We supply electrical wholesalers and housing contractors, who want an insulated board for homes and small offices that sits flush in the wall.
We need a flush-mount plastic distribution board for 28 modular devices, supplied without the devices.

1. It takes devices to DIN 43880 (18 mm a module, noses 45 mm high) on 35 mm rails to IEC 60715. Many boards start half filled, so unused places must be closed, and opened later without cutting tools.
2. It fits our customers' standard niche: 452 mm high, 341 mm wide, 95 mm deep. Cables already hang in the niche when the board arrives.
3. The finished front covers the niche's edge by at least 25 mm all round and stands no more than 22 mm off the finished wall. It must suit 0 to 7 mm of plaster applied after the board is set.
4. Rating: 230/400 V, 50 Hz, 125 A, class II, IP41 with the door shut.
5. Neutral and earth each need terminals for at least 12 outgoing wires up to 10 mm² and an incoming one up to 50 mm².
6. Top and bottom each take at least seven conduits to IEC 60423, from 20 to 40 mm, one of them 40 mm.
7. Loads: 4 kg of devices a row, 100 N when a device is clipped on, 80 N from a screwdriver on a terminal, 50 N from a finger on the front.
8. The door opens flat, hangs left or right, stays shut by itself and opens with less than 15 N. Live parts need a tool; an electrician undoes at most six screws to reach every terminal.
9. Mass under 3 kg with accessories.
10. Volume: 30,000 a year.

We are an electrical enclosure maker with moulding, presswork, sheet metal, machining and assembly. Outside suppliers cover castings, extrusions, rolled sections, rubber, fasteners and plating.

The designer's answer:

Depths are measured from the wall's face, heights from the middle of the board.

**What the niche and the installer impose**

The niche fixes the body, the devices fix the front, and the installer's hands set the loads. The worst cases are 100 N at the middle of a rail, 80 N between the terminal bars, and 50 N on the front of an empty row. Devices and board together weigh about 80 + 26 = 106 N.

**Fitting 28 modules into 452 x 341 mm**

1. **Two rows of 14.** One row needs 28 x 18 = 504 mm, more than the niche in either direction. Three rows, even at 125 mm pitch, take 375 of about 420 mm inside and leave too little for terminals and incoming cables. Two rows are 252 mm wide; at 150 mm pitch there is wiring room between them and a band for terminals at one end.

2. **Terminals across one end, not beside the rows.** The box is 316 mm wide inside, which leaves 32 mm a side beside the devices. The rail ends and their supports need that space.

3. **Depth set from the devices.** The rail lips lie 64 mm deep and the panel's back 14 mm, so there are 50 mm between them. Stiffening ribs behind the panel reduce this to 45 mm, 1 mm clear of the devices' shoulders. Behind the rails 16.5 mm remain for wires.

4. **A box that hangs by its rim.** The ABS V0 box has 2 mm walls and is 90 mm deep. Over its ribs and cheeks it measures 450 x 337 mm. A 470 x 360 mm rim stops it on the wall. Four steel straps hook into rim slots and are screwed to the wall about 20 mm outside the niche, away from its crumbling edge. Metal inside is about 0.6 kg, so plastic is about 2.0 kg; walls half as thick again in every moulding would bring the board to about 3.6 kg, past the limit.

**Getting hanging cables in**

5. **End plates that draw forward.** With fixed end walls the installer would thread every cable while holding the box. Here each end is open 253 mm wide, and a plate slides in from the front, its two guide tubes running in sockets of the box, until its foot enters a groove. Two screws hold it.

6. **Nine knockouts a plate:** one 40, two 25 and six 20 mm, each on a 0.3 mm film. Ribs nearly 7 mm high between them keep the plate from folding when one is struck out.

**Carrying breakers and screwdrivers**

7. **Rails and carriers as a ladder.** Rails screwed straight to the box would have to be wired in the niche. Two ABS carriers join them into a frame that can be wired on a bench, dropped over four screws by keyholes and shifted 7 mm. The rail is the standard 35 x 7.5 x 1 mm steel section, with I about 358 mm⁴. At mid-span, 100 x 270 / 4 x 4.9 / 358 = 92 MPa, and it sinks 0.5 mm. Ribs under the carriers take the push into the box.

8. **Solid brass bars.** Each is 12 x 18 x 120 mm, with fourteen 5 mm ways and two of 9.5 mm. Beside a branch hole 130 mm² remain, or 1.0 A/mm² at 125 A. Through a main way the section is 56 mm², 2.2 A/mm².

9. **A holder borne at its ends only.** A middle post would stand in front of the 40 mm entry. The polycarbonate holder therefore has two walls 31 mm deep; the wire slots leave 24.5 mm of the front one at most ways. Taking the walls alone, 80 N at the middle gives 80 x 279³ / (48 x 2,300 x 7,400) = 2.1 mm. Polycarbonate keeps its stiffness next to warm bars better than ABS. A snap-on housing covers each bar and leaves a driver slot.

**A front that opens in half modules**

10. **A screwed cover with two snap-in panels.** Both rows share one panel mould. Four clips on each panel catch behind the cover's ribs, so the panel can be freed only from behind, with the cover unscrewed. A clip bends 1.25 mm over 16 mm: 3 x 2,300 x 4.6 x 1.25 / 16³ = 10 N.

11. **Eight modules open, six closed.** Twelve half-module blanks a panel break out on 0.6 mm webs. Four snap-in strips of four modules are packed with the board and close all the open places: 4 x 4 = 16. Two strips would close only eight and leave holes in a board with fewer than eight modules fitted; the other two weigh about 15 g.

**Meeting plaster of unknown thickness**

12. **A separate door frame with a spigot.** A frame moulded on the box would be buried or stand proud. This one, 513 x 403 mm, slides in the box's collar and follows the plaster. Its 25 mm screws still have about 11 mm of full thread at 8 mm of plaster. The collar and screw pattern are symmetrical, so the frame can be turned over for the other hand.

13. **Hinge axis on the seam.** The axis lies 14.75 mm off the wall, between the frame's face at 14 and the door's at 15.5. Turned 180 degrees, the door's face lands exactly on the frame. With the axis at mid-thickness, near 11.5, it would have to sink 6.5 mm into the frame.

14. **Acetal pins and catch.** The split pins snap into the door and turn in the frame. The catch's 3 x 7 mm arm bends 1.2 mm; with its flexible root that takes about 6 N, or 6 to 9 N at the door with friction on the 45 degree ramp.

**Making it at 30,000 a year**

- **Injection-moulded ABS V0** (box, entry plates, carriers, cover, panels, strips, frame, door): the volume pays for moulds that form bosses, clips and films in one shot. They ask for draft of 0.5 to 1 degree and thin ribs. Slides form the side knockouts, scores, barbs and hinge bores.
- **Injection-moulded polycarbonate V0** (holder, housings): windows through the holder's floor let the mould form its hooks.
- **Injection-moulded acetal** (pins, catch): the pin parts through its axis.
- **Rails:** galvanised strip, punched, roll-formed and sheared; the slots stay in the flat of the trough.
- **Straps:** galvanised strip 12 mm wide, pierced and formed, with an inside radius of one thickness.
- **Bars:** sawn from drawn brass, cross-drilled, then drilled and tapped from above.
- **Bought:** tapping screws 3.9 x 13 (14), 3.9 x 25 (4), 2.9 x 13 (4) and 2.9 x 8 (1); 28 M4 terminal screws and 4 M8 set screws.

**Assembly**

1. Screw the rails to the carriers, set the ladder in the box and screw it down.
2. Slide in both entry plates, screw them down and start the frame screws in them.
3. Lay the bars in the holder, run in their screws, snap on the housings and screw the holder in.
4. Clip the panels into the cover and screw it on.
5. Screw the catch to the door and pin the door to the frame. Pack this set, the straps and the strips with the board.

**Check against the brief**

1. Devices: met; 2 x 14 modules, windows 46 mm high, blanks and strips in half modules.
2. Niche: met; 450 x 337 x 90 mm. Cables enter with the plates drawn out.
3. Front: met; it covers the edge by 30.5 mm when centred and by 28 mm with all play to one side, stands 19.5 mm off over the door's grip and takes 8 mm of plaster.
4. Rating: 125 A is not shown; the bars' 2.2 A/mm² doesn't give the temperature at their clamps. Insulation distances for class II, heating and IP41 are to be tested. There is no gasket and no vent; about 30 W of heat loss is an estimate.
5. Terminals: number met, 14 small and 2 large ways a bar. Solid and stranded wires fit; flexible ones of the largest sizes are thicker and are to be tested.
6. Conduits: number met, nine an end. The 40 mm entry behind the terminals is missed in part: about 70% of it opens clear. The other end is clear. To free the whole entry, the holder would have to end 47 - 33.5 = 13.5 mm nearer the front there, and it already sinks 2.1 mm under a screwdriver; will the buyer take a full 40 mm entry at one end only?
7. Loads: the rail itself is met by calculation, with 92 MPa, and 18 MPa more even if the 40 N of devices pushed the same way, against a yield point of about 140 MPa for soft strip; the carriers, the holder, the front (once its panel is changed, see the weak spots), the wall fixing and the knockouts are to be tested.
8. Door and access: opens 180 degrees, either hand, four screws to the terminals: met. Live parts lie behind the screwed cover; whether strips and blanks withstand a finger's push and pull is to be tested. Catch force to be tested.
9. Mass: met, about 2.6 kg.
10. Volume: the processes suit 30,000 a year; cost not worked out.

Weak spots, of which I accept all but the first:
- In an empty row, 50 N may sink the window's edge about 6 mm and spread the window 0.9 mm. This stays open: the panel needs fewer open modules or a break-out bar across the opening before release.
- Terminal screws are not captive.
- A panel can't be changed from the front.
- Plaster thicker than 8 mm means setting the box further forward.

In the model that follows, the holder still crosses the 40 mm entry. Its release waits for the buyer's answer on that entry and for the tests and the panel change still open above.

design.py (build123d, millimetres) builds the pieces and their assembly, and ends with product, the parts list, where each made piece names the folder of its shop programs. Its other words: bodies: what moves as one, the first standing still; joins: how the copies of a body hold; joints: a tree, each at 0 in the pose drawn; after: joints that move first; holds_by: the pair that keeps a setting, or hand, or load; loose: taken away before the rest moves; stops: copies that meet at the end of a range; followers: pushed along until they touch; order: each copy with the way it comes from, and how far; show: about six seconds of the product at work; stands: false if it is held, hung or bolted down; mounted: what a wall, door or bench holds; comes_out: pulls right out; beside: lies by the product; limbs: a latch, tab or flap that bends as part of its piece; carries: the load of its use; yearly: how many are made in a year; spec: the ratings, loads, sizes and flows of such a product; turn: leaves its place by turning; tools: tool points with their payload. Part 1 of 2:

FILE: design.py
"""Flush-mount distribution board, 2 rows of 14 modules."""
from math import ceil, copysign, radians, tan

from build123d import *


# Pieces are drawn with x across, y up the wall and z out of it; z = 0 is the wall's face.
# Inside corners of the mouldings are left sharp where a toolmaker would round them
WALL, THIN, RIB, WEB = 2, 1.6, 1.2, 0.6  # wall thicknesses
DRAFT, FINE_DRAFT, PLAY = 1, 0.5, 0.25
SCORE, BARB = 1, 0.8  # width of a breaking groove; reach of a snap hook
SCREW_D, SMALL_SCREW_D, SCREW_L, CATCH_SCREW_L = 3.9, 2.9, 13, 8
BOSS_D, PILOT_D, PILOT_DEPTH, CLEAR_D = 8, 3.1, 13, 4.4

# Wall box, for a niche of 452 x 341 x 95
RIM_W, RIM_H, CORNER_R, DEPTH = 360, 470, 3, 90
MOUTH_W, MOUTH_H, LEDGE_Z = 325, 435, -16  # inside the collar
BELLY_W, BELLY_H, BELLY_R = 320, 298, 7  # the wide middle, round the rails
END_W, FLOOR_H, SILL_Z, ENTRY_W = 292, 426, -78, 253  # the narrow ends and their openings
SLOT_L, SLOT_W, SLOT_X, SLOT_Y = 15, 4, 169.5, 224.5
SIDE_SLOT_PITCH, END_SLOT_PITCH, MARK_X, MARK = 81, 80, 174.5, 3.5
COLLAR_RIBS_Y, COLLAR_RIB_H = (121, 141), 4
ANCHOR_Y, ANCHOR_H, ANCHOR_Z, CLAW_W, SLIT_L, SLIT_Z = 163, 20, -41, 17, 14, -20
SHOULDER_Y, SHOULDER_H, SHOULDER_Z = 173, 14, -36  # step beside each anchor pocket
EAR_X, EAR_Y, PLATE_SCREW_Y, PLATE_BOSS_Z = 152, 209, 196.5, -36
COLUMN_D, COLUMN_Z, HEEL_H, HEEL_Z = 14, -58, 12, -86  # corner sockets for the entry plates' tubes
PILLAR_X, PILLAR_Y, FLUTE_H, FLUTE_Z = 138, 181, 9, -48  # seats for the terminal holder at either end, cored from outside
CHEEK_Y, CHEEK_BEVEL, GUIDES_Y = 225, (5, 12), (-107, -40, 0, 40, 107)
POST_X, POST_Y, POST_D, POST_PILOT_D, REST_Y = 154, 184, 7, 2.3, 152
KNOCKOUTS_Y, KNOCKOUT_W, KNOCKOUT_L, KNOCKOUT_Z, KNOCKOUT_SUNK = (22.5, 128), 25, 50, -60, 0.4
PROP_X, PROP_W, PROP_T = 139.5, 9.5, 2.6  # ribs under the terminal holder's ends
TEETH, TOOTH_PITCH, TOOTH_W, TOOTH_H, TOOTH_Y = 23, 10.5, 6, 8, 221
GROOVE_W, GROOVE_H = 2.2, 3  # on each sill, for the entry plate's foot

# Wall strap: its joggle is less than the rim is thick, so the wall screw clamps the rim
STRAP_W, STRAP_T, JOGGLE, JOGGLE_ANGLE = 12, 1.2, 1.8, 30
TONGUE_Z, JOGGLE_X, STRAP_HOLE_X, STRAP_END_X = -4, 181, 191, 197

# Entry plate
PLATE_Y, PLATE_T, EAR_W, TUBE_L, TUBE_BORE = 215, 2.6, 11, 30, 6
SHELF_Y, SHELF_W, SHELF_H, NOTCH_W, NOTCH_H = 204, 270, 12, 4, 7
NOTCHES, NOTCH_PITCH = 10, 28
CONDUITS = ((0, 40), (37, 25), (64, 20), (88.5, 20), (113, 20))  # from the middle outward: place, size to IEC 60423
CONDUIT_FOOT_Z, FILM, LAND, PLATE_RIB_H = -73.5, 0.3, 4, 8

# Rails and their carriers: IEC 60715 TH35-7.5
ROW_PITCH, RAIL_L, RAIL_Z = 150, 284, -71.5
RAIL_W, RAIL_H, RAIL_T, TROUGH_W, RAIL_R = 35, 7.5, 1, 27, 0.8
RAIL_SCREW_X, KEY_X, KEY_L, KEY_W = 135, 126, 14, 3
CARRIER_X, CARRIER_W, CARRIER_L, CARRIER_FOOT_Z = 148, 16, 244, -86
UPSTAND_H, FLANGE_H, SEAT_W, SEAT_L = 9, 5, 20, 40
KEYHOLE_Y, KEYHOLE_D, KEYHOLE_SHIFT = 107, 8, 7

BAR_X, BAR_Y, BAR_Z, BAR_L = 78, 194, -27, 120
BAR_W, BAR_H, END_PLAY = 12, 18, 0.2
WAY_PITCH, MAIN_WAY_X = 6.5, 52
SMALL_WAYS = [(WAY_PITCH * (i - 6.5), 9, 5, 4) for i in range(14)]  # place, height, wire hole, thread; to 10 mm2
MAIN_WAYS = [(x, 7.5, 9.5, 8) for x in (-MAIN_WAY_X, MAIN_WAY_X)]  # to 50 mm2
CLAMP_L, CLAMP_HEAD_H, CLAMP_PROUD = 12, 2.8, 1.1  # run down, an M4 tip bottoms before its head seats
HOLDER_W, CHANNEL_H, TREAD_Z = 286, 13, -33
BRACES, BRACE_PITCH, BRACE_L, STOP_W = 16, 16, 19.5, 3.5
TIER_W, TIER_Z, MIDDLE_WAYS, MIDDLE_PITCH = 262, -45, 4, 8
SPARE_X, SPARE_L, SPARE_W, SPARE_H, SPARE_WAYS = 71.5, 106, 8, 12, 16  # stock bars that the lower tier takes
HOOD_H, DRIVER_SLOT_W, LEG_W = 25.5, 8.5, 7  # the slot passes an insulated No. 2 driver

# Cover and row panels: windows to DIN 43880
COVER_W, COVER_H, SKIRT_Z, EDGE_R = 320, 430, -4, 0.8
DEEP_SKIRT_L, DEEP_SKIRT_Z = 280, LEDGE_Z + PLAY
EYE_D, EYE_H, EYE_BORE, EYE_HOLE = 10, 2.6, 5.9, 3.3
PANEL_W, PANEL_R, LAP = 296, 5, 3
RECESS, RECESS_FLOOR, RECESS_Z = (270, 138, 10), (264, 119, 8), -12  # width, height, corner radius
MODULE, OPEN_MODULES, ROW_MODULES, WINDOW_H, SCORE_FLANK = 18, 8, 14, 46, 12
TAB_L, TAB_T, TAB_Z = 14, 3.5, 4.5
CLIP_Y, CLIP_W, CLIP_REACH = 45, 20, 1.5
WINDOW_RIBS_Y, WINDOW_RIB_H = (25.5, 30.5), 5  # they end 1 before the devices' shoulders
BLANK_MODULES, BLANK_H, BLANK_PLAY, BLANK_BARB, BLANK_LEAD = 4, 49, 0.1, 1.1, 5
RIDGE_L, RIDGE_H = 36, 1.6  # behind the blanking strip's face

# Door frame and door
FRAME_W, FRAME_H, FRAME_EDGE_Z, FRAME_Z, BORDER, SKIN = 403, 513, 4, 14, 29, 2.5
SPIGOT_T, SPIGOT_PLAY, LUG_HOLE_D, FRAME_SCREW_L = 1.3, 0.5, 5, 25  # the screws take up 8 of plaster
HEADROOM, WELL_W, WELL_L = 3.25, 13, 48  # over the rim, for straps and screw heads; well for the catch
DOOR_W, DOOR_H, DOOR_BACK_Z, DOOR_Z = 343.5, 453, 7.5, 15.5
DOOR_RIB_X, DOOR_RIB_Y, DOOR_RIB_H, BAND_RIB_PITCH, STUB_RIB_Y = 145, 150, 5, 80, 50
GRIP_L, GRIP_H = 30, 4
KNUCKLE_D, KNUCKLE_L, KNUCKLE_GAP, PIVOT_D, PIN_SEAT_D, SWING = 9, 12, 0.5, 5.2, 4.2, 180
JOURNAL_D, JOURNAL_L, PIN_D, PIN_TIP, PIN_FLATS, PIN_SLIT_L = 5, 14, 4, 3, 2.8, 11
CATCH_X, CATCH_W, CATCH_L = -152, 18, 40
CATCH_Z, ARM_X, ARM_T, ARM_H = 5.4, -167, 3, 7
NOSE_Y, NOSE_L, NOSE_RAMP, NOSE_REACH = 6, 6, 2, 1.2

COLLAR_Z, EAR_Z = LEDGE_Z - WALL, LEDGE_Z + WALL
BAY_W, BAY_H = FRAME_W - 2 * BORDER, FRAME_H - 2 * BORDER
HINGE_X, HINGE_Z = (DOOR_W + BAY_W) / 4, (DOOR_Z + FRAME_Z) / 2
BARREL_L = KNUCKLE_L + WALL
BARRELS = [(HINGE_X, way * ((BAY_H - BARREL_L) / 2 - KNUCKLE_GAP)) for way in (1, -1)]
ARM_ROOT_Y, NOSE_Z = ARM_T + 1 - CATCH_L / 2, CATCH_Z + ARM_H / 2
CHANNEL_W = BAR_W + 2 * PLAY
HOOD_L = BAR_L + 2 * (BARB + THIN)
TIER_Y = BAR_Y - CHANNEL_W / 2 - WALL - SPARE_W / 2 - PLAY
HOOK_Z = -WALL - PLAY
CLIP_X, CLIP_Z = PANEL_W / 2 - LAP - PLAY, DEEP_SKIRT_Z - PLAY
PIN_L = BARREL_L + PLAY  # from shoulder to barb
PIN_ROOM_W, PIN_ROOM_Z = JOURNAL_D + 2 * PLAY, HINGE_Z - JOURNAL_D / 2 - PLAY
PIN_TIPS = [(x, y - copysign(BARREL_L / 2 + PIN_TIP, y)) for x, y in BARRELS]
STRAP_LINE = [(SLOT_X, TONGUE_Z), *[(x, WALL + STRAP_T / 2) for x in (SLOT_X, JOGGLE_X)],
              *[(x, WALL + STRAP_T / 2 - JOGGLE) for x in (JOGGLE_X + JOGGLE / tan(radians(JOGGLE_ANGLE)), STRAP_END_X)]]
PLATE_BACK = Plane((0, PLATE_Y - PLATE_T / 2, LEDGE_Z), (-1, 0, 0), (0, 1, tan(radians(FINE_DRAFT))))
ROWS = [(0, ROW_PITCH / 2), (0, -ROW_PITCH / 2)]
CARRIER_SCREWS = [(x, y + KEYHOLE_SHIFT) for x in (-CARRIER_X, CARRIER_X) for y in (-KEYHOLE_Y, KEYHOLE_Y)]
LEAN = tan(radians(DRAFT))
CUT = Mode.SUBTRACT


def two(x, y=0):
    return [(-x, y), (x, y)]


def four(x, y):
    return two(x, y) + two(x, -y)


def ends(x, reach, y):
    return two(x + reach, y) + two(x - reach, y)


def row(count, pitch, y):
    return [(pitch * (i - (count - 1) / 2), y) for i in range(count)]


def pad(w, h, z0, z1, at=((0, 0),), r=0, mode=Mode.ADD, draft=DRAFT):
    """Blocks, w x h at z0, that narrow by the draft toward z1."""
    with BuildSketch(*[Plane((x, y, z0), (1, 0, 0), (0, 0, z1 - z0)) for x, y in at]) as base:
        RectangleRounded(w, h, r) if r else Rectangle(w, h)
    extrude(base.sketch, abs(z1 - z0), taper=draft, mode=mode)


def peg(d, z0, z1, at, mode=Mode.ADD, draft=FINE_DRAFT):
    """Round bosses or cored holes, d across at z0, that narrow toward z1."""
    with BuildSketch(*[Plane((x, y, z0), (1, 0, 0), (0, 0, z1 - z0)) for x, y in at]) as base:
        Circle(d / 2)
    extrude(base.sketch, abs(z1 - z0), taper=draft, mode=mode)


def tub(inset):
    """The box behind its rim, solid: the outside at inset 0, the room inside at WALL."""
    less, top, floor = 2 * inset, COLLAR_Z + inset, inset - DEPTH
    collar_w, collar_h = MOUTH_W + 2 * WALL - less, MOUTH_H + 2 * WALL - less
    with BuildPart() as body:
        pad(collar_w, collar_h, WALL, top, r=CORNER_R + WALL - inset)
        pad(END_W - less, collar_h, WALL, SILL_Z - WALL + inset)
        pad(END_W - less, FLOOR_H - less, WALL, floor)
        pad(BELLY_W - less, BELLY_H - less, top, floor, r=BELLY_R - inset)
        pad(collar_w, ANCHOR_H - less, WALL, ANCHOR_Z + inset, [(0, ANCHOR_Y), (0, -ANCHOR_Y)])
        pad(BELLY_W - less, SHOULDER_H - less, top, SHOULDER_Z + inset, [(0, SHOULDER_Y), (0, -SHOULDER_Y)], CORNER_R - inset)
        pad(2 * EAR_X - less, HEEL_H - less, top, HEEL_Z + inset, [(0, EAR_Y), (0, -EAR_Y)])
        peg(COLUMN_D - less, top, COLUMN_Z + inset, four(EAR_X, EAR_Y))
        pad(END_W - 2 * PILLAR_X + BOSS_D + less, FLUTE_H + less, -DEPTH, FLUTE_Z + inset, four(END_W / 2, PILLAR_Y), mode=CUT)
    return body.part


def make_wall_box():
    with BuildPart() as box:
        pad(RIM_W, RIM_H, 0, WALL, r=CORNER_R)
        add(tub(0))
        # Ribs on the collar; those beside the anchor pockets guide the claws of the hollow-wall kit, which is sold apart
        collar_x = MOUTH_W / 2 + WALL
        for y in COLLAR_RIBS_Y:
            pad(2 * COLLAR_RIB_H, WALL, 0, COLLAR_Z, four(collar_x, y), draft=FINE_DRAFT)
        for y in (ANCHOR_Y - (CLAW_W + WALL) / 2, ANCHOR_Y + (CLAW_W + WALL) / 2):
            pad(2 * COLLAR_RIB_H, WALL, 0, SHOULDER_Z, four(collar_x, y), draft=FINE_DRAFT)
        # The end walls lie flush with the collar and only bevelled cheeks stand out
        reach = CHEEK_Y - FLOOR_H / 2
        pad(2 * WALL, reach, WALL, SILL_Z - WALL, four(ENTRY_W / 2, CHEEK_Y - reach / 2))
        for end in (0, -1):
            sill = box.faces().filter_by(Axis.Z).filter_by_position(Axis.Z, SILL_Z - 2 * WALL, SILL_Z).sort_by(Axis.Y)[end]
            chamfer(sill.edges().filter_by(Axis.X).group_by(Axis.Y)[end], *CHEEK_BEVEL, reference=sill)
        pad(WALL, reach, 0, COLLAR_Z, four(EAR_X, CHEEK_Y - reach / 2), draft=FINE_DRAFT)
        add(tub(WALL), mode=CUT)
        pad(ENTRY_W, RIM_H + 2 * WALL, WALL, SILL_Z, mode=CUT)
        # On each sill two lips hold the entry plate's foot, and a comb takes cable ties
        for way in (1, -1):
            pad(END_W - 2 * WALL, THIN, SILL_Z, SILL_Z + GROOVE_H, [(0, way * (PLATE_Y - (GROOVE_W + THIN) / 2))])
            pad(ENTRY_W, THIN, SILL_Z, SILL_Z + GROOVE_H, [(0, way * (PLATE_Y + (GROOVE_W + THIN) / 2))], draft=5)
            pad(TOOTH_W, 3 * WALL, SILL_Z, SILL_Z - WALL, row(TEETH, TOOTH_PITCH, way * (TOOTH_Y - WALL)))
            pad(TOOTH_W, WALL, SILL_Z, SILL_Z - TOOTH_H, row(TEETH, TOOTH_PITCH, way * TOOTH_Y))
        # Bosses for carriers, terminal holder and entry plates; posts and rests for the cover
        for at, root, top in ((CARRIER_SCREWS, WALL - DEPTH, RAIL_Z - WALL), (four(PILLAR_X, PILLAR_Y), FLUTE_Z + WALL, TREAD_Z)):
            peg(BOSS_D, root, top, at)
            peg(PILOT_D, top, root, at, CUT)
        peg(BOSS_D, COLLAR_Z, PLATE_BOSS_Z, four(EAR_X, PLATE_SCREW_Y))
        pad(2 * WALL, 2 * WALL, COLLAR_Z, PLATE_BOSS_Z, four(EAR_X, PLATE_SCREW_Y + BOSS_D / 2 + 1))
        peg(PILOT_D, LEDGE_Z, PLATE_BOSS_Z + WALL, four(EAR_X, PLATE_SCREW_Y), CUT)
        peg(POST_D, LEDGE_Z, 0, four(POST_X, POST_Y))
        peg(POST_PILOT_D, 0, LEDGE_Z, four(POST_X, POST_Y), CUT)
        pad(POST_D, THIN, LEDGE_Z, SKIRT_Z, four((COVER_W - POST_D - 1) / 2, REST_Y))
        guides = [p for y in GUIDES_Y for p in two(CARRIER_X - (CARRIER_W + WALL) / 2, y)]
        pad(RIB, BOSS_D, WALL - DEPTH, RAIL_Z - 2 * WALL, guides, draft=FINE_DRAFT)
        # Stepped ribs bear the carriers under each rail, and props bear the terminal holder's ends
        seats = four(CARRIER_X, (ROW_PITCH - TROUGH_W) / 2) + four(CARRIER_X, (ROW_PITCH + TROUGH_W) / 2)
        pad(CARRIER_W + WALL, THIN, WALL - DEPTH, RAIL_Z - WALL - FLANGE_H, seats, draft=FINE_DRAFT)
        pad(CARRIER_W - RIB, THIN, WALL - DEPTH, RAIL_Z - WALL, [(x + copysign(WALL, x), y) for x, y in seats], draft=FINE_DRAFT)
        pad(PROP_W, PROP_T, WALL - DEPTH, TIER_Z, four(PROP_X, BAR_Y + (CHANNEL_W + WALL) / 2), draft=FINE_DRAFT)
        # Fixing slots and centre marks in the rim
        with BuildSketch():
            with Locations(four(SLOT_X, SIDE_SLOT_PITCH), four(SLOT_X, 2 * SIDE_SLOT_PITCH), four(SLOT_X, SLOT_Y - (SLOT_L - SLOT_W) / 2)):
                RectangleRounded(SLOT_W, SLOT_L, RIB)
            with Locations(four(SLOT_X - (SLOT_L - SLOT_W) / 2, SLOT_Y)):
                RectangleRounded(SLOT_L, SLOT_W, RIB)
            with PolarLocations(MARK_X, 2):
                Polygon((-MARK, -MARK), (0, -MARK), (MARK, 0), (0, MARK), (-MARK, MARK), (0, 0), align=None)
        extrude(amount=WALL, mode=CUT)
        # Side knockouts: a sunk field that runs out at the back, and a score round each
        centres = [p for y in KNOCKOUTS_Y for p in two(y, KNOCKOUT_Z - COLLAR_Z)]
        for way in (1, -1):
            side = Plane((way * BELLY_W / 2, 0, COLLAR_Z), (0, way, 0), (way, 0, -LEAN))
            with BuildSketch(side), Locations(centres):
                SlotOverall(KNOCKOUT_L, KNOCKOUT_W, 90)
                Rectangle(KNOCKOUT_W, KNOCKOUT_L, align=(Align.CENTER, Align.MAX))
            extrude(amount=-KNOCKOUT_SUNK, mode=CUT)
            with BuildSketch(side), Locations(centres):
                for less, mode in ((0, Mode.ADD), (2 * SCORE, CUT)):
                    SlotOverall(KNOCKOUT_L - less, KNOCKOUT_W - less, 90, mode=mode)
                    Rectangle(KNOCKOUT_W - less, (KNOCKOUT_L - less) / 2, align=(Align.CENTER, Align.MAX), mode=mode)
            extrude(amount=WEB - WALL, mode=CUT)
        # Slits for the claws, closed by a film until one is pushed through
        with Locations([(x, y, SLIT_Z) for x, y in four(collar_x, ANCHOR_Y)]):
            Box(2 * WALL, SLIT_L, RIB, mode=CUT)
    return box.part


def make_wall_strap():
    with BuildPart() as strap:
        # The tongue drops into a side slot of the rim; the foot is screwed to the wall, under the frame
        with BuildSketch(Plane.XZ):
            with BuildLine():
                FilletPolyline(*STRAP_LINE, radius=1.5 * STRAP_T)
            trace(line_width=STRAP_T)
        extrude(amount=STRAP_W / 2, both=True)
        with Locations((STRAP_HOLE_X, 0)):
            Hole(CLEAR_D / 2)
    return strap.part


def make_entry_plate():
    width, ledge_y, gusset = ENTRY_W - 2 * PLAY, MOUTH_H / 2 - 1, CHEEK_Y - MOUTH_H / 2
    with BuildPart() as plate:
        # Its length of rim and collar, with a gusset at each end
        pad(width, RIM_H - 2 * PLATE_Y, WALL, 0, [(0, PLATE_Y)])
        pad(width, MOUTH_H + 2 * WALL - 2 * PLATE_Y, WALL, LEDGE_Z, [(0, PLATE_Y)])
        pad(WALL, gusset, WALL, LEDGE_Z, two((width - WALL) / 2, CHEEK_Y - gusset / 2))
        pad(MOUTH_W, MOUTH_H, WALL, EAR_Z, mode=CUT)
        pad(SLOT_L, SLOT_W, WALL, 0, row(3, END_SLOT_PITCH, SLOT_Y), RIB, CUT, draft=0)
        pad(2 * WALL, RIM_H + 2 * WALL, WALL, THIN, two(width / 2), mode=CUT)
        # Ledge, ears, guide tubes and wall
        near, far = SHELF_Y - WALL / 2, PLATE_SCREW_Y - EAR_W / 2
        pad(2 * EAR_X, ledge_y - near, EAR_Z, LEDGE_Z, [(0, (ledge_y + near) / 2)], draft=0)
        pad(EAR_W, ledge_y - far, EAR_Z, LEDGE_Z, two(EAR_X, (ledge_y + far) / 2), CORNER_R, draft=0)
        peg(COLUMN_D - 2 * (WALL + PLAY), LEDGE_Z, LEDGE_Z - TUBE_L, two(EAR_X, EAR_Y))
        peg(PILOT_D, EAR_Z, EAR_Z - PILOT_DEPTH, two(EAR_X, EAR_Y), CUT)
        peg(TUBE_BORE, LEDGE_Z - TUBE_L, EAR_Z - PILOT_DEPTH, two(EAR_X, EAR_Y), CUT)
        peg(CLEAR_D, EAR_Z, LEDGE_Z, two(EAR_X, PLATE_SCREW_Y), CUT)
        pad(END_W - 4 * WALL, PLATE_T, LEDGE_Z, SILL_Z + PLAY, [(0, PLATE_Y)], draft=FINE_DRAFT)
        # Shelf that parts the wires; its notches narrow toward the root
        pad(SHELF_W, WALL, EAR_Z, EAR_Z + SHELF_H, [(0, SHELF_Y)])
        notches = row(NOTCHES, NOTCH_PITCH, SHELF_Y)
        pad(NOTCH_W, 3 * WALL, EAR_Z + SHELF_H, EAR_Z + SHELF_H - NOTCH_H, notches, mode=CUT, draft=5)
        # Conduit knockouts open behind the terminal holder; each hangs on a film, with a rib on either side
        lands = [p for x, d in CONDUITS for p in two(x + (d + LAND) / 2 + PLAY, PLATE_Y - PLATE_RIB_H / 2)]
        pad(WALL, PLATE_RIB_H, LEDGE_Z, CONDUIT_FOOT_Z - SCORE, lands, draft=FINE_DRAFT)
        with BuildSketch(PLATE_BACK.offset(FILM)):
            for x, d in CONDUITS:
                with Locations(two(x, CONDUIT_FOOT_Z + d / 2 - LEDGE_Z)):
                    Circle(d / 2 + PLAY)
                    Circle(d / 2 + PLAY - SCORE, mode=CUT)
        extrude(amount=PLATE_T, mode=CUT)
    return plate.part


def make_rail_carrier():
    under, inner, outer = RAIL_Z - WALL, CARRIER_X - CARRIER_W / 2, CARRIER_X + CARRIER_W / 2
    ends = [(CARRIER_X, way * (CARRIER_L - WALL) / 2) for way in (1, -1)]
    with BuildPart() as carrier:
        pad(CARRIER_W, CARRIER_L, under, RAIL_Z, [(CARRIER_X, 0)], draft=0)
        pad(SEAT_W, SEAT_L, under, RAIL_Z, [(inner - SEAT_W / 2, y) for _, y in ROWS], draft=0)
        # Upstand, lowered beside each rail; flange and end walls
        pad(WALL, CARRIER_L, RAIL_Z, RAIL_Z + UPSTAND_H, [(outer - WALL / 2, 0)])
        pad(CARRIER_W, SEAT_L, RAIL_Z + UPSTAND_H, RAIL_Z + FLANGE_H, [(outer, y) for _, y in ROWS], mode=CUT, draft=30)
        pad(WALL, CARRIER_L, under, under - FLANGE_H, [(inner + WALL / 2, 0)])
        pad(CARRIER_W, WALL, RAIL_Z, RAIL_Z + WALL, ends)
        pad(CARRIER_W, WALL, under, CARRIER_FOOT_Z, ends)
        # Finger tab in the middle, with a window at its foot
        pad(THIN, TAB_L, RAIL_Z + UPSTAND_H, RAIL_Z + UPSTAND_H + FLANGE_H, [(outer - WALL / 2, 0)])
        pad(KEY_W, TAB_L, RAIL_Z, under, [(outer - WALL - KEY_W / 2, 0)], mode=CUT, draft=0)
        # A key and a screw boss for each rail
        pad(KEY_W - 2 * PLAY, KEY_L - 2 * PLAY, RAIL_Z, RAIL_Z + WALL, [(KEY_X, y) for _, y in ROWS], 1)
        bosses = [(RAIL_SCREW_X, y) for _, y in ROWS]
        peg(BOSS_D, under, RAIL_Z - PILOT_DEPTH, bosses)
        peg(PILOT_D, RAIL_Z, RAIL_Z - PILOT_DEPTH, bosses, CUT)
        # Keyholes run both ways, so that one carrier serves left and right
        with BuildSketch(Plane.XY.offset(under)), Locations((CARRIER_X, KEYHOLE_Y), (CARRIER_X, -KEYHOLE_Y)):
            Circle(KEYHOLE_D / 2)
            SlotCenterToCenter(2 * KEYHOLE_SHIFT, CLEAR_D, 90)
        extrude(amount=WALL, mode=CUT)
    return carrier.part


def make_din_rail():
    lip, side, low, high = RAIL_W / 2, (TROUGH_W - RAIL_T) / 2, RAIL_T / 2, RAIL_H - RAIL_T / 2
    with BuildPart() as rail:
        with BuildSketch(Plane.YZ):
            with BuildLine():
                FilletPolyline((-lip, high), (-side, high), (-side, low), (side, low), (side, high), (lip, high), radius=RAIL_R + RAIL_T / 2)
            trace(line_width=RAIL_T)
        extrude(amount=RAIL_L / 2, both=True)
        with BuildSketch():
            with Locations(two(RAIL_SCREW_X)):
                Circle(CLEAR_D / 2)
            with Locations(two(KEY_X)):
                SlotOverall(KEY_L, KEY_W, 90)
        extrude(amount=RAIL_T, mode=CUT)
    return rail.part


def make_terminal_holder():
    top, under, ear_z, hook_z = BAR_Z + CHANNEL_H, BAR_Z - WALL, TREAD_Z + WALL, TIER_Z + SPARE_H + PLAY
    seat, seat_w = SPARE_L / 2 + END_PLAY, SPARE_W + 2 * PLAY
    front, comb = BAR_Y - (CHANNEL_W + WALL) / 2, TIER_Y - (seat_w + WALL) / 2
    with BuildPart() as holder:
        # The lower tier comes empty; four hooks take two more bars
        pad(TIER_W, STOP_W, TIER_Z, top, [(0, TIER_Y)])
        with BuildSketch(Plane.XZ), Locations(two(SPARE_X)):
            Polygon((seat, TIER_Z), (seat + WALL, TIER_Z), (seat + THIN, hook_z + WALL), (seat + PLAY, hook_z + WALL),
                    (seat - BARB, hook_z + WEB), (seat - BARB, hook_z), (seat + PLAY / 2, hook_z), align=None)
            mirror(about=Plane.YZ)
        extrude(amount=-RIM_H, mode=Mode.INTERSECT)
        # Two channels, one a step below the other, and a screw ear at each end
        pad(TIER_W, seat_w + 2 * WALL, TIER_Z, TIER_Z - WALL, [(0, TIER_Y)], draft=0)
        with BuildPart():
            pad(TIER_W, seat_w + 2 * WALL, TIER_Z, ear_z, [(0, TIER_Y)], draft=FINE_DRAFT)
            pad(HOLDER_W - 1, seat_w + 2 * THIN, TREAD_Z, ear_z, [(0, TIER_Y)], draft=0)
            pad(TIER_W - 2 * WALL, seat_w + PLAY, ear_z, TIER_Z, [(0, TIER_Y)], mode=CUT, draft=FINE_DRAFT)
        pad(HOLDER_W, CHANNEL_W + 2 * WALL, TIER_Z, top, [(0, BAR_Y)], draft=FINE_DRAFT)
        pad(RIM_W, CHANNEL_W, top, BAR_Z, [(0, BAR_Y)], mode=CUT, draft=FINE_DRAFT)
        pad(TIER_W, seat_w + 2 * (WALL + PLAY), TIER_Z - WALL, TREAD_Z, two(TIER_W - PLAY, TIER_Y - WALL), mode=CUT, draft=FINE_DRAFT)
        peg(CLEAR_D, ear_z, TREAD_Z, two(PILLAR_X, PILLAR_Y), CUT)
        # Under the upper channel, two deep walls and zigzag braces bear the screwdriver's push
        pad(RIM_W, CHANNEL_W, TIER_Z, under, [(0, BAR_Y)], mode=CUT, draft=FINE_DRAFT)
        with BuildSketch(Plane.XY.offset(under)):
            with Locations([Location(at, -45 * (-1) ** i) for i, at in enumerate(row(BRACES, BRACE_PITCH, BAR_Y))]):
                Rectangle(BRACE_L, THIN)
        extrude(amount=TIER_Z - under, taper=FINE_DRAFT)
        # Two stops at each end of a bar; windows for the housings' legs and under the hooks
        for y in (BAR_Y + way * ((LEG_W + STOP_W) / 2 + PLAY) for way in (1, -1)):
            pad(WALL, STOP_W, BAR_Z, top, ends(BAR_X, (BAR_L + WALL) / 2 + END_PLAY, y), draft=FINE_DRAFT)
        pad(2 * THIN, LEG_W, BAR_Z, under, ends(BAR_X, HOOD_L / 2 + PLAY - THIN, BAR_Y), mode=CUT, draft=0)
        pad(2 * THIN, STOP_W, TIER_Z, TIER_Z - WALL, ends(SPARE_X, seat - THIN, TIER_Y), mode=CUT, draft=0)
        # A slot before each way
        for ways in (SMALL_WAYS, MAIN_WAYS):
            _, z, d, _ = ways[0]
            slots = [p for x, *_ in ways for p in two(BAR_X + x, front)]
            pad(ceil(d), 2 * THIN, top, BAR_Z + z - d / 2, slots, mode=CUT, draft=FINE_DRAFT)
        slots = [p for x, y in row(SPARE_WAYS, WAY_PITCH, comb) for p in two(SPARE_X + x, y)]
        pad(WAY_PITCH - THIN, 2 * THIN, ear_z, TIER_Z + WALL, slots, mode=CUT, draft=FINE_DRAFT)
        for y, high, low in ((front, top, BAR_Z + 3 * WALL), (comb, ear_z, TIER_Z + WALL)):
            pad(MIDDLE_PITCH - WALL, 2 * THIN, high, low, row(MIDDLE_WAYS, MIDDLE_PITCH, y), mode=CUT, draft=FINE_DRAFT)
    return holder.part


def make_terminal_bar():
    with BuildPart() as bar:
        Box(BAR_L, BAR_W, BAR_H, align=(Align.CENTER, Align.CENTER, Align.MIN))
        for x, z, wire, thread in SMALL_WAYS + MAIN_WAYS:
            with Locations(Plane.XZ * Pos(x, z)):
                Hole(wire / 2)
            with Locations((x, 0, BAR_H)):
                Hole(thread / 2, BAR_H - z)
    return bar.part


def make_bar_housing():
    end, tip = HOOD_L / 2, HOOK_Z - 3
    with BuildPart() as housing:
        # Legs that snap through the holder's floor
        with BuildSketch(Plane.XZ):
            Polygon((end, CHANNEL_H), (end - THIN, CHANNEL_H), (end - RIB, tip), (end, tip), (end + PLAY + BARB, HOOK_Z - WEB),
                    (end + PLAY + BARB, HOOK_Z), (end + PLAY / 2, HOOK_Z), align=None)
            mirror(about=Plane.YZ)
        extrude(amount=LEG_W, both=True)
        pad(RIM_W, LEG_W, CHANNEL_H, tip, mode=Mode.INTERSECT)
        # Hood with a slot for the driver; two stepped ribs hold the bar down and centre the hood on it
        pad(HOOD_L, CHANNEL_W + 2 * THIN, CHANNEL_H, HOOD_H)
        pad(HOOD_L - 2 * THIN, CHANNEL_W, CHANNEL_H, HOOD_H - THIN, mode=CUT)
        pad(2 * MAIN_WAY_X + DRIVER_SLOT_W, DRIVER_SLOT_W, HOOD_H, HOOD_H - THIN, r=WALL, mode=CUT)
        pad(2 * THIN, THIN, HOOD_H - THIN, BAR_H, two(BAR_L / 2 - WEB))
        pad(THIN, THIN, HOOD_H - THIN, CHANNEL_H, two((BAR_L + THIN + PLAY) / 2))
    return housing.part


def make_front_cover():
    with BuildPart() as cover:
        pad(COVER_W, COVER_H, WALL, DEEP_SKIRT_Z, r=CORNER_R)
        fillet(cover.edges().group_by(Axis.Z)[-1], EDGE_R)
        pad(COVER_W - 2 * WALL, COVER_H - 2 * WALL, DEEP_SKIRT_Z, 0, r=CORNER_R - WALL, mode=CUT)
        # The skirt is shallow at the ends; beside the panels a push sets it down on the box's ledge
        pad(RIM_W, ROW_PITCH, DEEP_SKIRT_Z, SKIRT_Z, [(0, way * (DEEP_SKIRT_L + ROW_PITCH) / 2) for way in (1, -1)], mode=CUT)
        pad(2 * EAR_W, 2 * EAR_W, SKIRT_Z, -WALL, four(EAR_X, EAR_Y), mode=CUT)  # room for the frame's lugs on thick plaster
        # A rebate for each panel, with ribs all round; the clips catch behind those at the sides
        pad(PANEL_W + 2 * LAP, 2 * ROW_PITCH + 2 * LAP, 0, -WALL, r=PANEL_R + LAP)
        pad(PANEL_W, THIN, -WALL, DEEP_SKIRT_Z, [(0, i * (ROW_PITCH + 1)) for i in (-1, 0, 1)], draft=FINE_DRAFT)
        pad(THIN, 2 * (ROW_PITCH + 1), -WALL, DEEP_SKIRT_Z, two(PANEL_W / 2 - LAP + THIN / 2), draft=FINE_DRAFT)
        pad(PANEL_W + 2 * PLAY, ROW_PITCH + PLAY, WALL, 0, ROWS, PANEL_R, CUT, draft=0)
        pad(PANEL_W - 2 * LAP, ROW_PITCH - 2 * LAP, 0, -WALL, ROWS, PANEL_R, CUT, draft=0)
        # Raised eyes round the screws
        screws = four(POST_X, POST_Y)
        peg(EYE_D, WALL, WALL + EYE_H, screws, draft=10)
        peg(EYE_BORE, WALL + EYE_H, WALL, screws, CUT)
        fillet(cover.edges().group_by(Axis.Z)[-1], WEB)
        peg(EYE_HOLE, WALL, 0, screws, CUT)
    return cover.part


def dish(more):
    """The panel's recess, solid, grown by more."""
    with BuildPart() as body:
        for (w, h, r), z in ((RECESS, WALL - more / 2), (RECESS_FLOOR, RECESS_Z - more)):
            with BuildSketch(Plane.XY.offset(z)):
                RectangleRounded(w + 2 * more, h + 2 * more, r + more)
        loft(ruled=True)
    return body.part


def make_row_panel():
    row_w, web_z, tip = ROW_MODULES * MODULE, RECESS_Z - WALL + WEB, CLIP_Z - 3 * CLIP_REACH
    with BuildPart() as panel:
        # Four clips that can be freed only from behind, once the cover is unscrewed
        pad(RIM_W, CLIP_W, 0, tip, [(0, CLIP_Y), (0, -CLIP_Y)])
        with BuildSketch(Plane.XZ):
            Polygon((CLIP_X, 0), (CLIP_X - THIN, 0), (CLIP_X - RIB, tip), (CLIP_X, tip), (CLIP_X + CLIP_REACH, CLIP_Z - WEB),
                    (CLIP_X + CLIP_REACH, CLIP_Z), (CLIP_X, CLIP_Z), align=None)
            mirror(about=Plane.YZ)
        extrude(amount=ROW_PITCH, both=True, mode=Mode.INTERSECT)
        with BuildPart() as tray:
            pad(PANEL_W, ROW_PITCH - PLAY, 0, WALL, r=PANEL_R)
            fillet(tray.edges().group_by(Axis.Z)[-1], EDGE_R)
            add(dish(WALL))
            add(dish(0), mode=CUT)
            fillet(tray.faces().sort_by(Axis.Z)[-1].inner_wires()[0].edges() + tray.edges().filter_by_position(Axis.Z, RECESS_Z - 0.1, RECESS_Z + 0.1), THIN)
        # A rigid tab on each side to hold it by
        pad(TAB_T, TAB_L, WALL - EDGE_R, TAB_Z, two((PANEL_W - TAB_T) / 2 - PLAY), RIB)
        fillet(panel.edges().group_by(Axis.Z)[-1], EDGE_R)
        # Window, and half-module blanks that break out along their scores
        pad(row_w + SCORE, WINDOW_H, RECESS_Z, web_z, mode=CUT, draft=0)
        pad(MODULE / 2 - SCORE, WINDOW_H - 2 * SCORE, web_z, RECESS_Z, row(2 * ROW_MODULES, MODULE / 2, 0), draft=SCORE_FLANK)
        pad(OPEN_MODULES * MODULE + SCORE, WINDOW_H, RECESS_Z, RECESS_Z - WALL, mode=CUT, draft=0)
        # Two ribs behind each long edge keep the window from spreading under a push
        ribs = [(0, way * y) for y in WINDOW_RIBS_Y for way in (1, -1)]
        pad(row_w + 2 * LAP, RIB, RECESS_Z - WALL, RECESS_Z - WALL - WINDOW_RIB_H, ribs, draft=FINE_DRAFT)
    return panel.part


def make_blanking_strip():
    edge, tip = WINDOW_H / 2 - BLANK_PLAY, HOOK_Z - BLANK_LEAD
    barb, halves = WINDOW_H / 2 + BLANK_BARB, row(2 * BLANK_MODULES, MODULE / 2, 0)
    with BuildPart() as strip:
        # Half modules that break off a web, each with two barbs for the DIN 43880 window; the face bows to let them in
        pad(MODULE / 2 - WALL, BLANK_H, 0, tip, halves)
        with BuildSketch(Plane.YZ):
            Polygon((edge, 0), (edge - THIN, 0), (edge - RIB - PLAY, tip), (edge - PLAY, tip), (barb, HOOK_Z - WEB), (barb, HOOK_Z), (edge, HOOK_Z), align=None)
            # A ridge bears a finger's push and runs out short of the legs
            Polygon((0, 0), (0, -RIDGE_H), (RIDGE_L / 2, 0), align=None)
            mirror(about=Plane.YZ)
        extrude(amount=PANEL_W, both=True, mode=Mode.INTERSECT)
        pad(BLANK_MODULES * MODULE, BLANK_H, 0, WEB, draft=0)
        pad(MODULE / 2 - SCORE, BLANK_H, WEB, RIB, halves, draft=SCORE_FLANK)
    return strip.part


def crown(inset):
    """The frame's mitred cushion, solid: its face at inset 0, its hollow at SKIN."""
    with BuildPart() as body:
        for plane, size, mode in ((Plane.XZ, FRAME_W, Mode.ADD), (Plane.YZ, FRAME_H, Mode.INTERSECT)):
            foot, shoulder = (size / 2 - inset, 0), (size / 2 - inset - 0.1, FRAME_EDGE_Z - inset / 2)
            top = (size / 2 - BORDER + WALL, FRAME_Z - inset)
            with BuildSketch(plane):
                with BuildLine():
                    Polyline(top, (0, top[1]), (0, 0), foot, shoulder)
                    TangentArc(top, shoulder, tangent=(1, 0))
                make_face()
                mirror(about=Plane.YZ)
            extrude(amount=FRAME_H, both=True, mode=mode)
    return body.part


def make_door_frame():
    spigot_w, spigot_h = MOUTH_W - 2 * SPIGOT_PLAY, MOUTH_H - 2 * SPIGOT_PLAY
    well = [((WELL_W - BAY_W) / 2, 0)]
    with BuildPart() as frame:
        add(crown(0))
        add(crown(SKIN), mode=CUT)
        # Bay for the door, with a well for the catch and two stops
        pad(BAY_W + 2 * WALL, BAY_H + 2 * WALL, FRAME_Z - 1, WALL + HEADROOM, r=2 * WALL)
        pad(WELL_W + 2 * WALL, WELL_L + 2 * WALL, FRAME_Z - 1, WALL + PLAY, well)
        pad(BAY_W, BAY_H, FRAME_Z, DOOR_BACK_Z - PLAY, r=WALL, mode=CUT)
        pad(2 * WALL, GRIP_L, DOOR_BACK_Z - PLAY, DOOR_BACK_Z, [(1 - DOOR_W / 2, y) for y in (DOOR_RIB_Y, -DOOR_RIB_Y)])
        # Spigot between collar and cover, with a screw lug in each corner
        pad(spigot_w, spigot_h, WALL + HEADROOM, EAR_Z, r=CORNER_R)
        pad(spigot_w - 2 * SPIGOT_T, spigot_h - 2 * SPIGOT_T, DOOR_BACK_Z, EAR_Z, r=CORNER_R - SPIGOT_T, mode=CUT)
        pad(WELL_W, WELL_L, FRAME_Z, 2 * WALL + PLAY, well, mode=CUT)
        pad(spigot_w - 2 * EAR_X - WALL, spigot_h - 2 * EAR_Y - WALL, EAR_Z, EAR_Z + SKIN, four(EAR_X, EAR_Y), WALL)
        peg(LUG_HOLE_D, EAR_Z + SKIN, EAR_Z, four(EAR_X, EAR_Y), CUT)
        # Notch for the catch
        pad(3 * WALL, NOSE_L + WALL, 0, NOSE_Z + NOSE_REACH, [(-BAY_W / 2 - WALL, NOSE_Y)], mode=CUT)
        # Two knuckles, each with notches beside it for the door's barrel and the pin's ends
        pad(PIN_ROOM_W, KNUCKLE_L, FRAME_Z, PIN_ROOM_Z, [(HINGE_X, way * (BAY_H + 3 * KNUCKLE_L) / 2) for way in (1, -1)], mode=CUT, draft=0)
        pad(PIN_ROOM_W, 2 * PIN_TIP, FRAME_Z, PIN_ROOM_Z, PIN_TIPS, mode=CUT, draft=0)
        pad(KNUCKLE_D + 1, BARREL_L + 2 * KNUCKLE_GAP, FRAME_Z, FRAME_Z - KNUCKLE_D / 2, BARRELS, mode=CUT)
        with Locations([(HINGE_X, way * (BAY_H + KNUCKLE_L) / 2, HINGE_Z) for way in (1, -1)]):
            Box(KNUCKLE_D, KNUCKLE_L, SKIN, align=(Align.CENTER, Align.CENTER, Align.MAX))
            Cylinder(KNUCKLE_D / 2, KNUCKLE_L, rotation=(90, 0, 0))
            Cylinder(PIVOT_D / 2, BARREL_L, rotation=(90, 0, 0), mode=CUT)
    return frame.part


def make_door():
    inside, rib_z = DOOR_Z - SKIN, DOOR_Z - SKIN - DOOR_RIB_H
    band, margin = DOOR_H / 2 - 1 - DOOR_RIB_Y, DOOR_W / 2 - THIN - DOOR_RIB_X
    with BuildPart() as door:
        pad(DOOR_W, DOOR_H, HINGE_Z, DOOR_Z)
        pad(DOOR_W, DOOR_H, HINGE_Z, DOOR_BACK_Z)
        fillet(door.edges().group_by(Axis.Z)[-1], WEB)
        pad(DOOR_W - 2 * WALL, DOOR_H - 2 * WALL, DOOR_BACK_Z, inside, mode=CUT)
        # Ribs
        pad(DOOR_W - 2 * THIN, THIN, inside, rib_z, [(0, DOOR_RIB_Y), (0, -DOOR_RIB_Y)])
        pad(THIN, 2 * DOOR_RIB_Y, inside, rib_z, two(DOOR_RIB_X))
        pad(THIN, band, inside, rib_z, [p for i in (0.5, 1.5) for p in four(i * BAND_RIB_PITCH, DOOR_RIB_Y + band / 2)])
        pad(margin, THIN, inside, rib_z, [(DOOR_RIB_X + margin / 2, y) for y in (STUB_RIB_Y, -STUB_RIB_Y)])
        # Pocket and boss for the catch, a gap for its nose, and the grip
        pad(CATCH_W + 2 * WALL, CATCH_L + 2 * WALL, inside, CATCH_Z, [(CATCH_X, 0)], WALL)
        pad(CATCH_W + 2 * WALL + 2 * PLAY, CATCH_L + 2 * PLAY, CATCH_Z, inside, [(CATCH_X - WALL, 0)], mode=CUT)
        peg(POST_D, inside, CATCH_Z + THIN, [(CATCH_X, 0)])
        peg(POST_PILOT_D, CATCH_Z + THIN, inside + 1, [(CATCH_X, 0)], CUT)
        pad(3 * WALL, NOSE_L + WALL, DOOR_BACK_Z, CATCH_Z + ARM_H + PLAY, [(-DOOR_W / 2, NOSE_Y)], mode=CUT)
        pad(WALL, GRIP_L, DOOR_Z, DOOR_Z + GRIP_H, [(2 * WALL - DOOR_W / 2, 0)], EDGE_R)
        # Barrels for the pins, each with a pocket behind it where the barbs spring out
        pad(2 * WALL, KNUCKLE_L, inside, inside - SKIN, [(x - PIN_TIP, y) for x, y in PIN_TIPS])
        pad(PIN_ROOM_W, 2 * PIN_TIP, DOOR_Z, PIN_ROOM_Z, PIN_TIPS, mode=CUT, draft=0)
        with Locations([(x, y, HINGE_Z) for x, y in BARRELS]):
            Cylinder(KNUCKLE_D / 2, BARREL_L, rotation=(90, 0, 0))
            Cylinder(PIN_SEAT_D / 2, BARREL_L + WALL, rotation=(90, 0, 0), mode=CUT)
    return door.part


def make_door_catch():
    root, tip, reach = -CATCH_L / 2, -BAY_W / 2 - NOSE_REACH, CATCH_X - ARM_X
    arm = NOSE_Y + NOSE_L / 2 + 1 - root
    with BuildPart() as catch:
        pad(CATCH_W, CATCH_L, CATCH_Z, CATCH_Z + THIN, [(CATCH_X, 0)])
        peg(EYE_HOLE, CATCH_Z + THIN, CATCH_Z, [(CATCH_X, 0)], CUT)
        # A rib that braces the spring arm's root, the arm, and a nose with a ramp each way
        pad(WALL, CATCH_L, CATCH_Z, CATCH_Z + ARM_H, [(CATCH_X - (CATCH_W - WALL) / 2, 0)])
        pad(reach + ARM_T, ARM_T, CATCH_Z, CATCH_Z + ARM_H, [(ARM_X + reach / 2, root + ARM_T / 2)])
        pad(ARM_T, arm, CATCH_Z, CATCH_Z + ARM_H, [(ARM_X, root + arm / 2)])
        with BuildSketch(Plane.XZ.offset(-NOSE_Y)), Locations((0, NOSE_Z)):
            Polygon((tip, 0), (tip + NOSE_RAMP, -NOSE_RAMP), (ARM_X, -NOSE_RAMP), (ARM_X, NOSE_RAMP), (tip + NOSE_RAMP, NOSE_RAMP), align=None)
        extrude(amount=NOSE_L / 2, both=True)
    return catch.part


def make_screw(d, length, head_d, head_h, point):
    with BuildPart() as screw:
        with BuildSketch(Plane.XZ) as half:
            Polygon((0, -length), (d / 2 - point / 2, -length), (d / 2, point - length), (d / 2, 0), (head_d / 2, 0), (head_d / 2, head_h), (0, head_h), align=None)
            fillet(half.vertices().group_by(Axis.X)[-1].sort_by(Axis.Y)[-1], head_h / 3)
        revolve(axis=Axis.Z)
        with BuildSketch(Plane.XY.offset(head_h)):
            Rectangle(0.8 * d, 0.2 * d)
            Rectangle(0.2 * d, 0.8 * d)
        extrude(amount=-head_h / 2, mode=CUT)
    return screw.part


def make_tapping_screw(d, length):
    return make_screw(d, length, 1.9 * d, 0.83 * d, 0.8 * d)


def make_terminal_screw(d):
    return make_screw(d, CLAMP_L, d + 2, CLAMP_HEAD_H, 0.8)


def make_set_screw(d):
    with BuildPart() as screw:
        Cylinder(d / 2, CLAMP_L, align=(Align.CENTER, Align.CENTER, Align.MAX))
        chamfer(screw.edges().sort_by(Axis.Z)[0], WEB)
        with BuildSketch():
            RegularPolygon(d / 4, 6, major_radius=False)
        extrude(amount=-0.6 * d, mode=CUT)
    return screw.part


def make_hinge_pin():
    tip = PIN_L + PIN_TIP
    with BuildPart() as pin:
        # The journal turns in the frame's knuckle; the split tip snaps out behind the door's barrel, and is pinched to take the door off
        with BuildSketch():
            Polygon((0, -JOURNAL_L), (JOURNAL_D / 2, -JOURNAL_L), (JOURNAL_D / 2, 0), (PIN_D / 2, 0), (PIN_D / 2, PIN_L), (JOURNAL_D / 2, PIN_L),
                    (JOURNAL_D / 2, PIN_L + WEB), (PIN_D / 2 - PLAY, tip), (0, tip), align=None)
        revolve(axis=Axis.Y)
        # A slit in the tip, a core through the journal, and flats that let the barbs pass the bore
        with BuildSketch():
            with Locations((0, tip)):
                SlotOverall(2 * PIN_SLIT_L, THIN, 90)
            with Locations((0, -JOURNAL_L / 2)):
                SlotOverall(JOURNAL_L - 2 * WALL, RIB, 90)
        extrude(amount=JOURNAL_D, both=True, mode=CUT)
        for way in (1, -1):
            pad(2 * JOURNAL_D, 2 * PIN_TIP, way * JOURNAL_D, way * PIN_FLATS / 2, [(0, tip)], mode=CUT, draft=0)
    return pin.part

CENTRE_Z, ASIDE, KIT_X = FRAME_H / 2 - EAR_Z, 510, 760
ON_WALL = Location((0, 0, CENTRE_Z), (90, 0, 0))
ON_FLOOR = Location((ASIDE, 0, -EAR_Z), (0, 0, 180))

if __name__ == "__main__":
    plate, carrier, rail, panel = make_entry_plate(), make_rail_carrier(), make_din_rail(), make_row_panel()
    bar, housing, pin = make_terminal_bar(), make_bar_housing(), make_hinge_pin()
    screw, cover_screw = make_tapping_screw(SCREW_D, SCREW_L), make_tapping_screw(SMALL_SCREW_D, SCREW_L)
    small_clamp, main_clamp, frame_screw = make_terminal_screw(4), make_set_screw(8), make_tapping_screw(SCREW_D, FRAME_SCREW_L)
    strap, strip = make_wall_strap(), make_blanking_strip()
    bars = [ON_WALL * Pos(x, y, BAR_Z) for x, y in two(BAR_X, BAR_Y)]
    assembly = Compound(children=[
        ON_WALL * make_wall_box(),  # Wall box-1
        *[ON_WALL * Rot(Z=a) * plate for a in (0, 180)],  # Entry plate
        *[ON_WALL * Pos(x, y, EAR_Z) * screw for x, y in four(EAR_X, PLATE_SCREW_Y)],  # Plate screw
        *[ON_WALL * Rot(Z=a) * carrier for a in (0, 180)],  # Rail carrier
        *[ON_WALL * Pos(x, y, RAIL_Z) * screw for x, y in CARRIER_SCREWS],  # Carrier screw
        *[ON_WALL * Pos(x, y, RAIL_Z) * rail for x, y in ROWS],  # DIN rail
        *[ON_WALL * Pos(x, y, RAIL_Z + RAIL_T) * screw for x, y in four(RAIL_SCREW_X, ROW_PITCH / 2)],  # Rail screw
        ON_WALL * make_terminal_holder(),  # Terminal holder-1
        *[ON_WALL * Pos(x, y, TREAD_Z + WALL) * screw for x, y in two(PILLAR_X, PILLAR_Y)],  # Holder screw
        *[place * bar for place in bars],  # Terminal bar
        *[place * Pos(x, 0, BAR_H + CLAMP_PROUD) * small_clamp for place in bars for x, *_ in SMALL_WAYS],  # Terminal screw
        *[place * Pos(x, 0, BAR_H) * main_clamp for place in bars for x, *_ in MAIN_WAYS],  # Main terminal screw
        *[place * housing for place in bars],  # Bar housing
        ON_WALL * make_front_cover(),  # Front cover-1
        *[ON_WALL * Pos(x, y) * panel for x, y in ROWS],  # Row panel
        *[ON_WALL * Pos(x, y, WALL) * cover_screw for x, y in four(POST_X, POST_Y)],  # Cover screw
        ON_FLOOR * make_door_frame(),  # Door frame-1
        *[ON_WALL * Pos(x, y, EAR_Z + SKIN) * frame_screw for x, y in four(EAR_X, EAR_Y)],  # Frame screw
        ON_FLOOR * make_door(),  # Door-1
        *[ON_FLOOR * Pos(HINGE_X, way * (BAY_H / 2 - KNUCKLE_GAP), HINGE_Z) * Rot(X=90 + way * 90) * pin for way in (1, -1)],  # Hinge pin
        ON_FLOOR * make_door_catch(),  # Door catch-1
        ON_FLOOR * Pos(CATCH_X, 0, CATCH_Z) * Rot(X=180) * make_tapping_screw(SMALL_SCREW_D, CATCH_SCREW_L),  # Catch screw-1
        *[Pos(KIT_X - JOGGLE_X, y, STRAP_W / 2) * Rot(X=90) * strap for y in (20, 40, 60, 80)],  # Wall strap
        *[Pos(KIT_X, y, RIB) * Rot(X=180) * strip for y in (-30, -90, -150, -210)],  # Blanking strip
    ])


def copies(name, count):
    return [f"{name}-{i + 1}" for i in range(count)]


def made(name, material="ABS V0", finish="#e6e6e8 plastic"):
    return {name: {"folder": name.lower().replace(" ", "_"), "material": material, "finish": finish}}


def terminal_screw(d, pitch, grams):
    thread = {"male": True, "d": d, "pitch": pitch, "from": [0, 0, 0], "to": [0, 0, -CLAMP_L]}
    return {"bought": f"terminal screw M{d} x {CLAMP_L}, small cheese head", "material": "steel", "finish": "zinc steel", "grams": grams, "threads": [thread]}


def turned(d, travel):
    """Degrees that move a tapping screw so far."""
    return round(360 * travel / (0.45 * d))


def screw_joints(names, points, d, travel, after):
    return [{"name": name, "type": "screw", "on": "box", "moves": name, "at": [x, 0, CENTRE_Z + y], "axis": FRONT, "pitch": 0.45 * d,
             "range": [0, turned(d, travel)], "comes_out": True, "after": after} for name, (x, y) in zip(names, points)]


FRONT, UP, DOWN = [0, -1, 0], [0, 0, 1], [0, 0, -1]
# Stages of fitting the frame: the cover comes off, and the frame screws come out of the entry plates
COVER_OFF, FRAME_ON, FRAME_OFF = 380, FRAME_H / 2, 590
COVER_SCREWS, FRAME_SCREWS = copies("Cover screw", 4), copies("Frame screw", 4)
KIT = copies("Wall strap", 4) + copies("Blanking strip", 4)  # packed loose
BARE, FITTED = {"frame.slide": 0, "frame.turn": 0}, {"frame.slide": FRAME_ON, "frame.turn": 180}
UNSCREWED = dict.fromkeys(COVER_SCREWS, turned(SMALL_SCREW_D, COVER_OFF + SCREW_L))
OPENED = BARE | UNSCREWED | {"cover": COVER_OFF}
STRIPPED = OPENED | dict.fromkeys(FRAME_SCREWS, turned(SCREW_D, COVER_OFF))
# A hand clips a breaker on, leans on a screwdriver, and presses on panel and cover, each for a moment
PUSHES = (("DIN rail-1", 100, (110, ROW_PITCH / 2, RAIL_Z + RAIL_T)), ("Terminal holder-1", 80, (10, BAR_Y, BAR_Z)),
          ("Row panel-2", 50, (0, -30, RECESS_Z)), ("Front cover-1", 50, (0, -165, WALL)))
product = {
    "name": "Flush-mount distribution board, 2 rows, 28 modules",
    "yearly": 30000,
    "pieces": {
        **made("Wall box"), **made("Entry plate"), **made("Front cover"), **made("Row panel"), **made("Door frame"), **made("Door"),
        **made("Blanking strip"), **made("Rail carrier", finish="#e6e6d2 plastic"),
        **made("DIN rail", "galvanised steel DX51D", "zinc steel"), **made("Wall strap", "galvanised steel DX51D", "zinc steel"),
        **made("Terminal holder", "PC V0"), **made("Bar housing", "PC V0"),
        **made("Terminal bar", "brass C360", "brass"),
        **made("Door catch", "acetal (POM)"), **made("Hinge pin", "acetal (POM)"),
        **{f"{name} screw": {"bought": f"TAPPING {SCREW_D}x{SCREW_L}"} for name in ("Plate", "Carrier", "Rail", "Holder")},
        "Frame screw": {"bought": f"TAPPING {SCREW_D}x{FRAME_SCREW_L}"},
        "Cover screw": {"bought": f"TAPPING {SMALL_SCREW_D}x{SCREW_L}", "finish": "blackened steel"},
        "Catch screw": {"bought": f"TAPPING {SMALL_SCREW_D}x{CATCH_SCREW_L}"},
        "Terminal screw": terminal_screw(4, 0.7, 1.5),
        "Main terminal screw": {"bought": f"ISO4026 M8x{CLAMP_L}", "finish": "zinc steel"},
    },
    "bodies": {
        "box": [],
        "frame": ["Door frame-1"],
        "door": ["Door-1", "Door catch-1", "Catch screw-1", *copies("Hinge pin", 2)],
        "cover": ["Front cover-1", *copies("Row panel", 2)],
        **{name: [name] for name in COVER_SCREWS + FRAME_SCREWS},
    },
    "joins": [
        *[[name, "Front cover-1", "snap"] for name in copies("Row panel", 2)],
        *[[name, "Terminal holder-1", "snap"] for name in copies("Bar housing", 2)],
        *[[name, "Door-1", "snap"] for name in copies("Hinge pin", 2)],
    ],
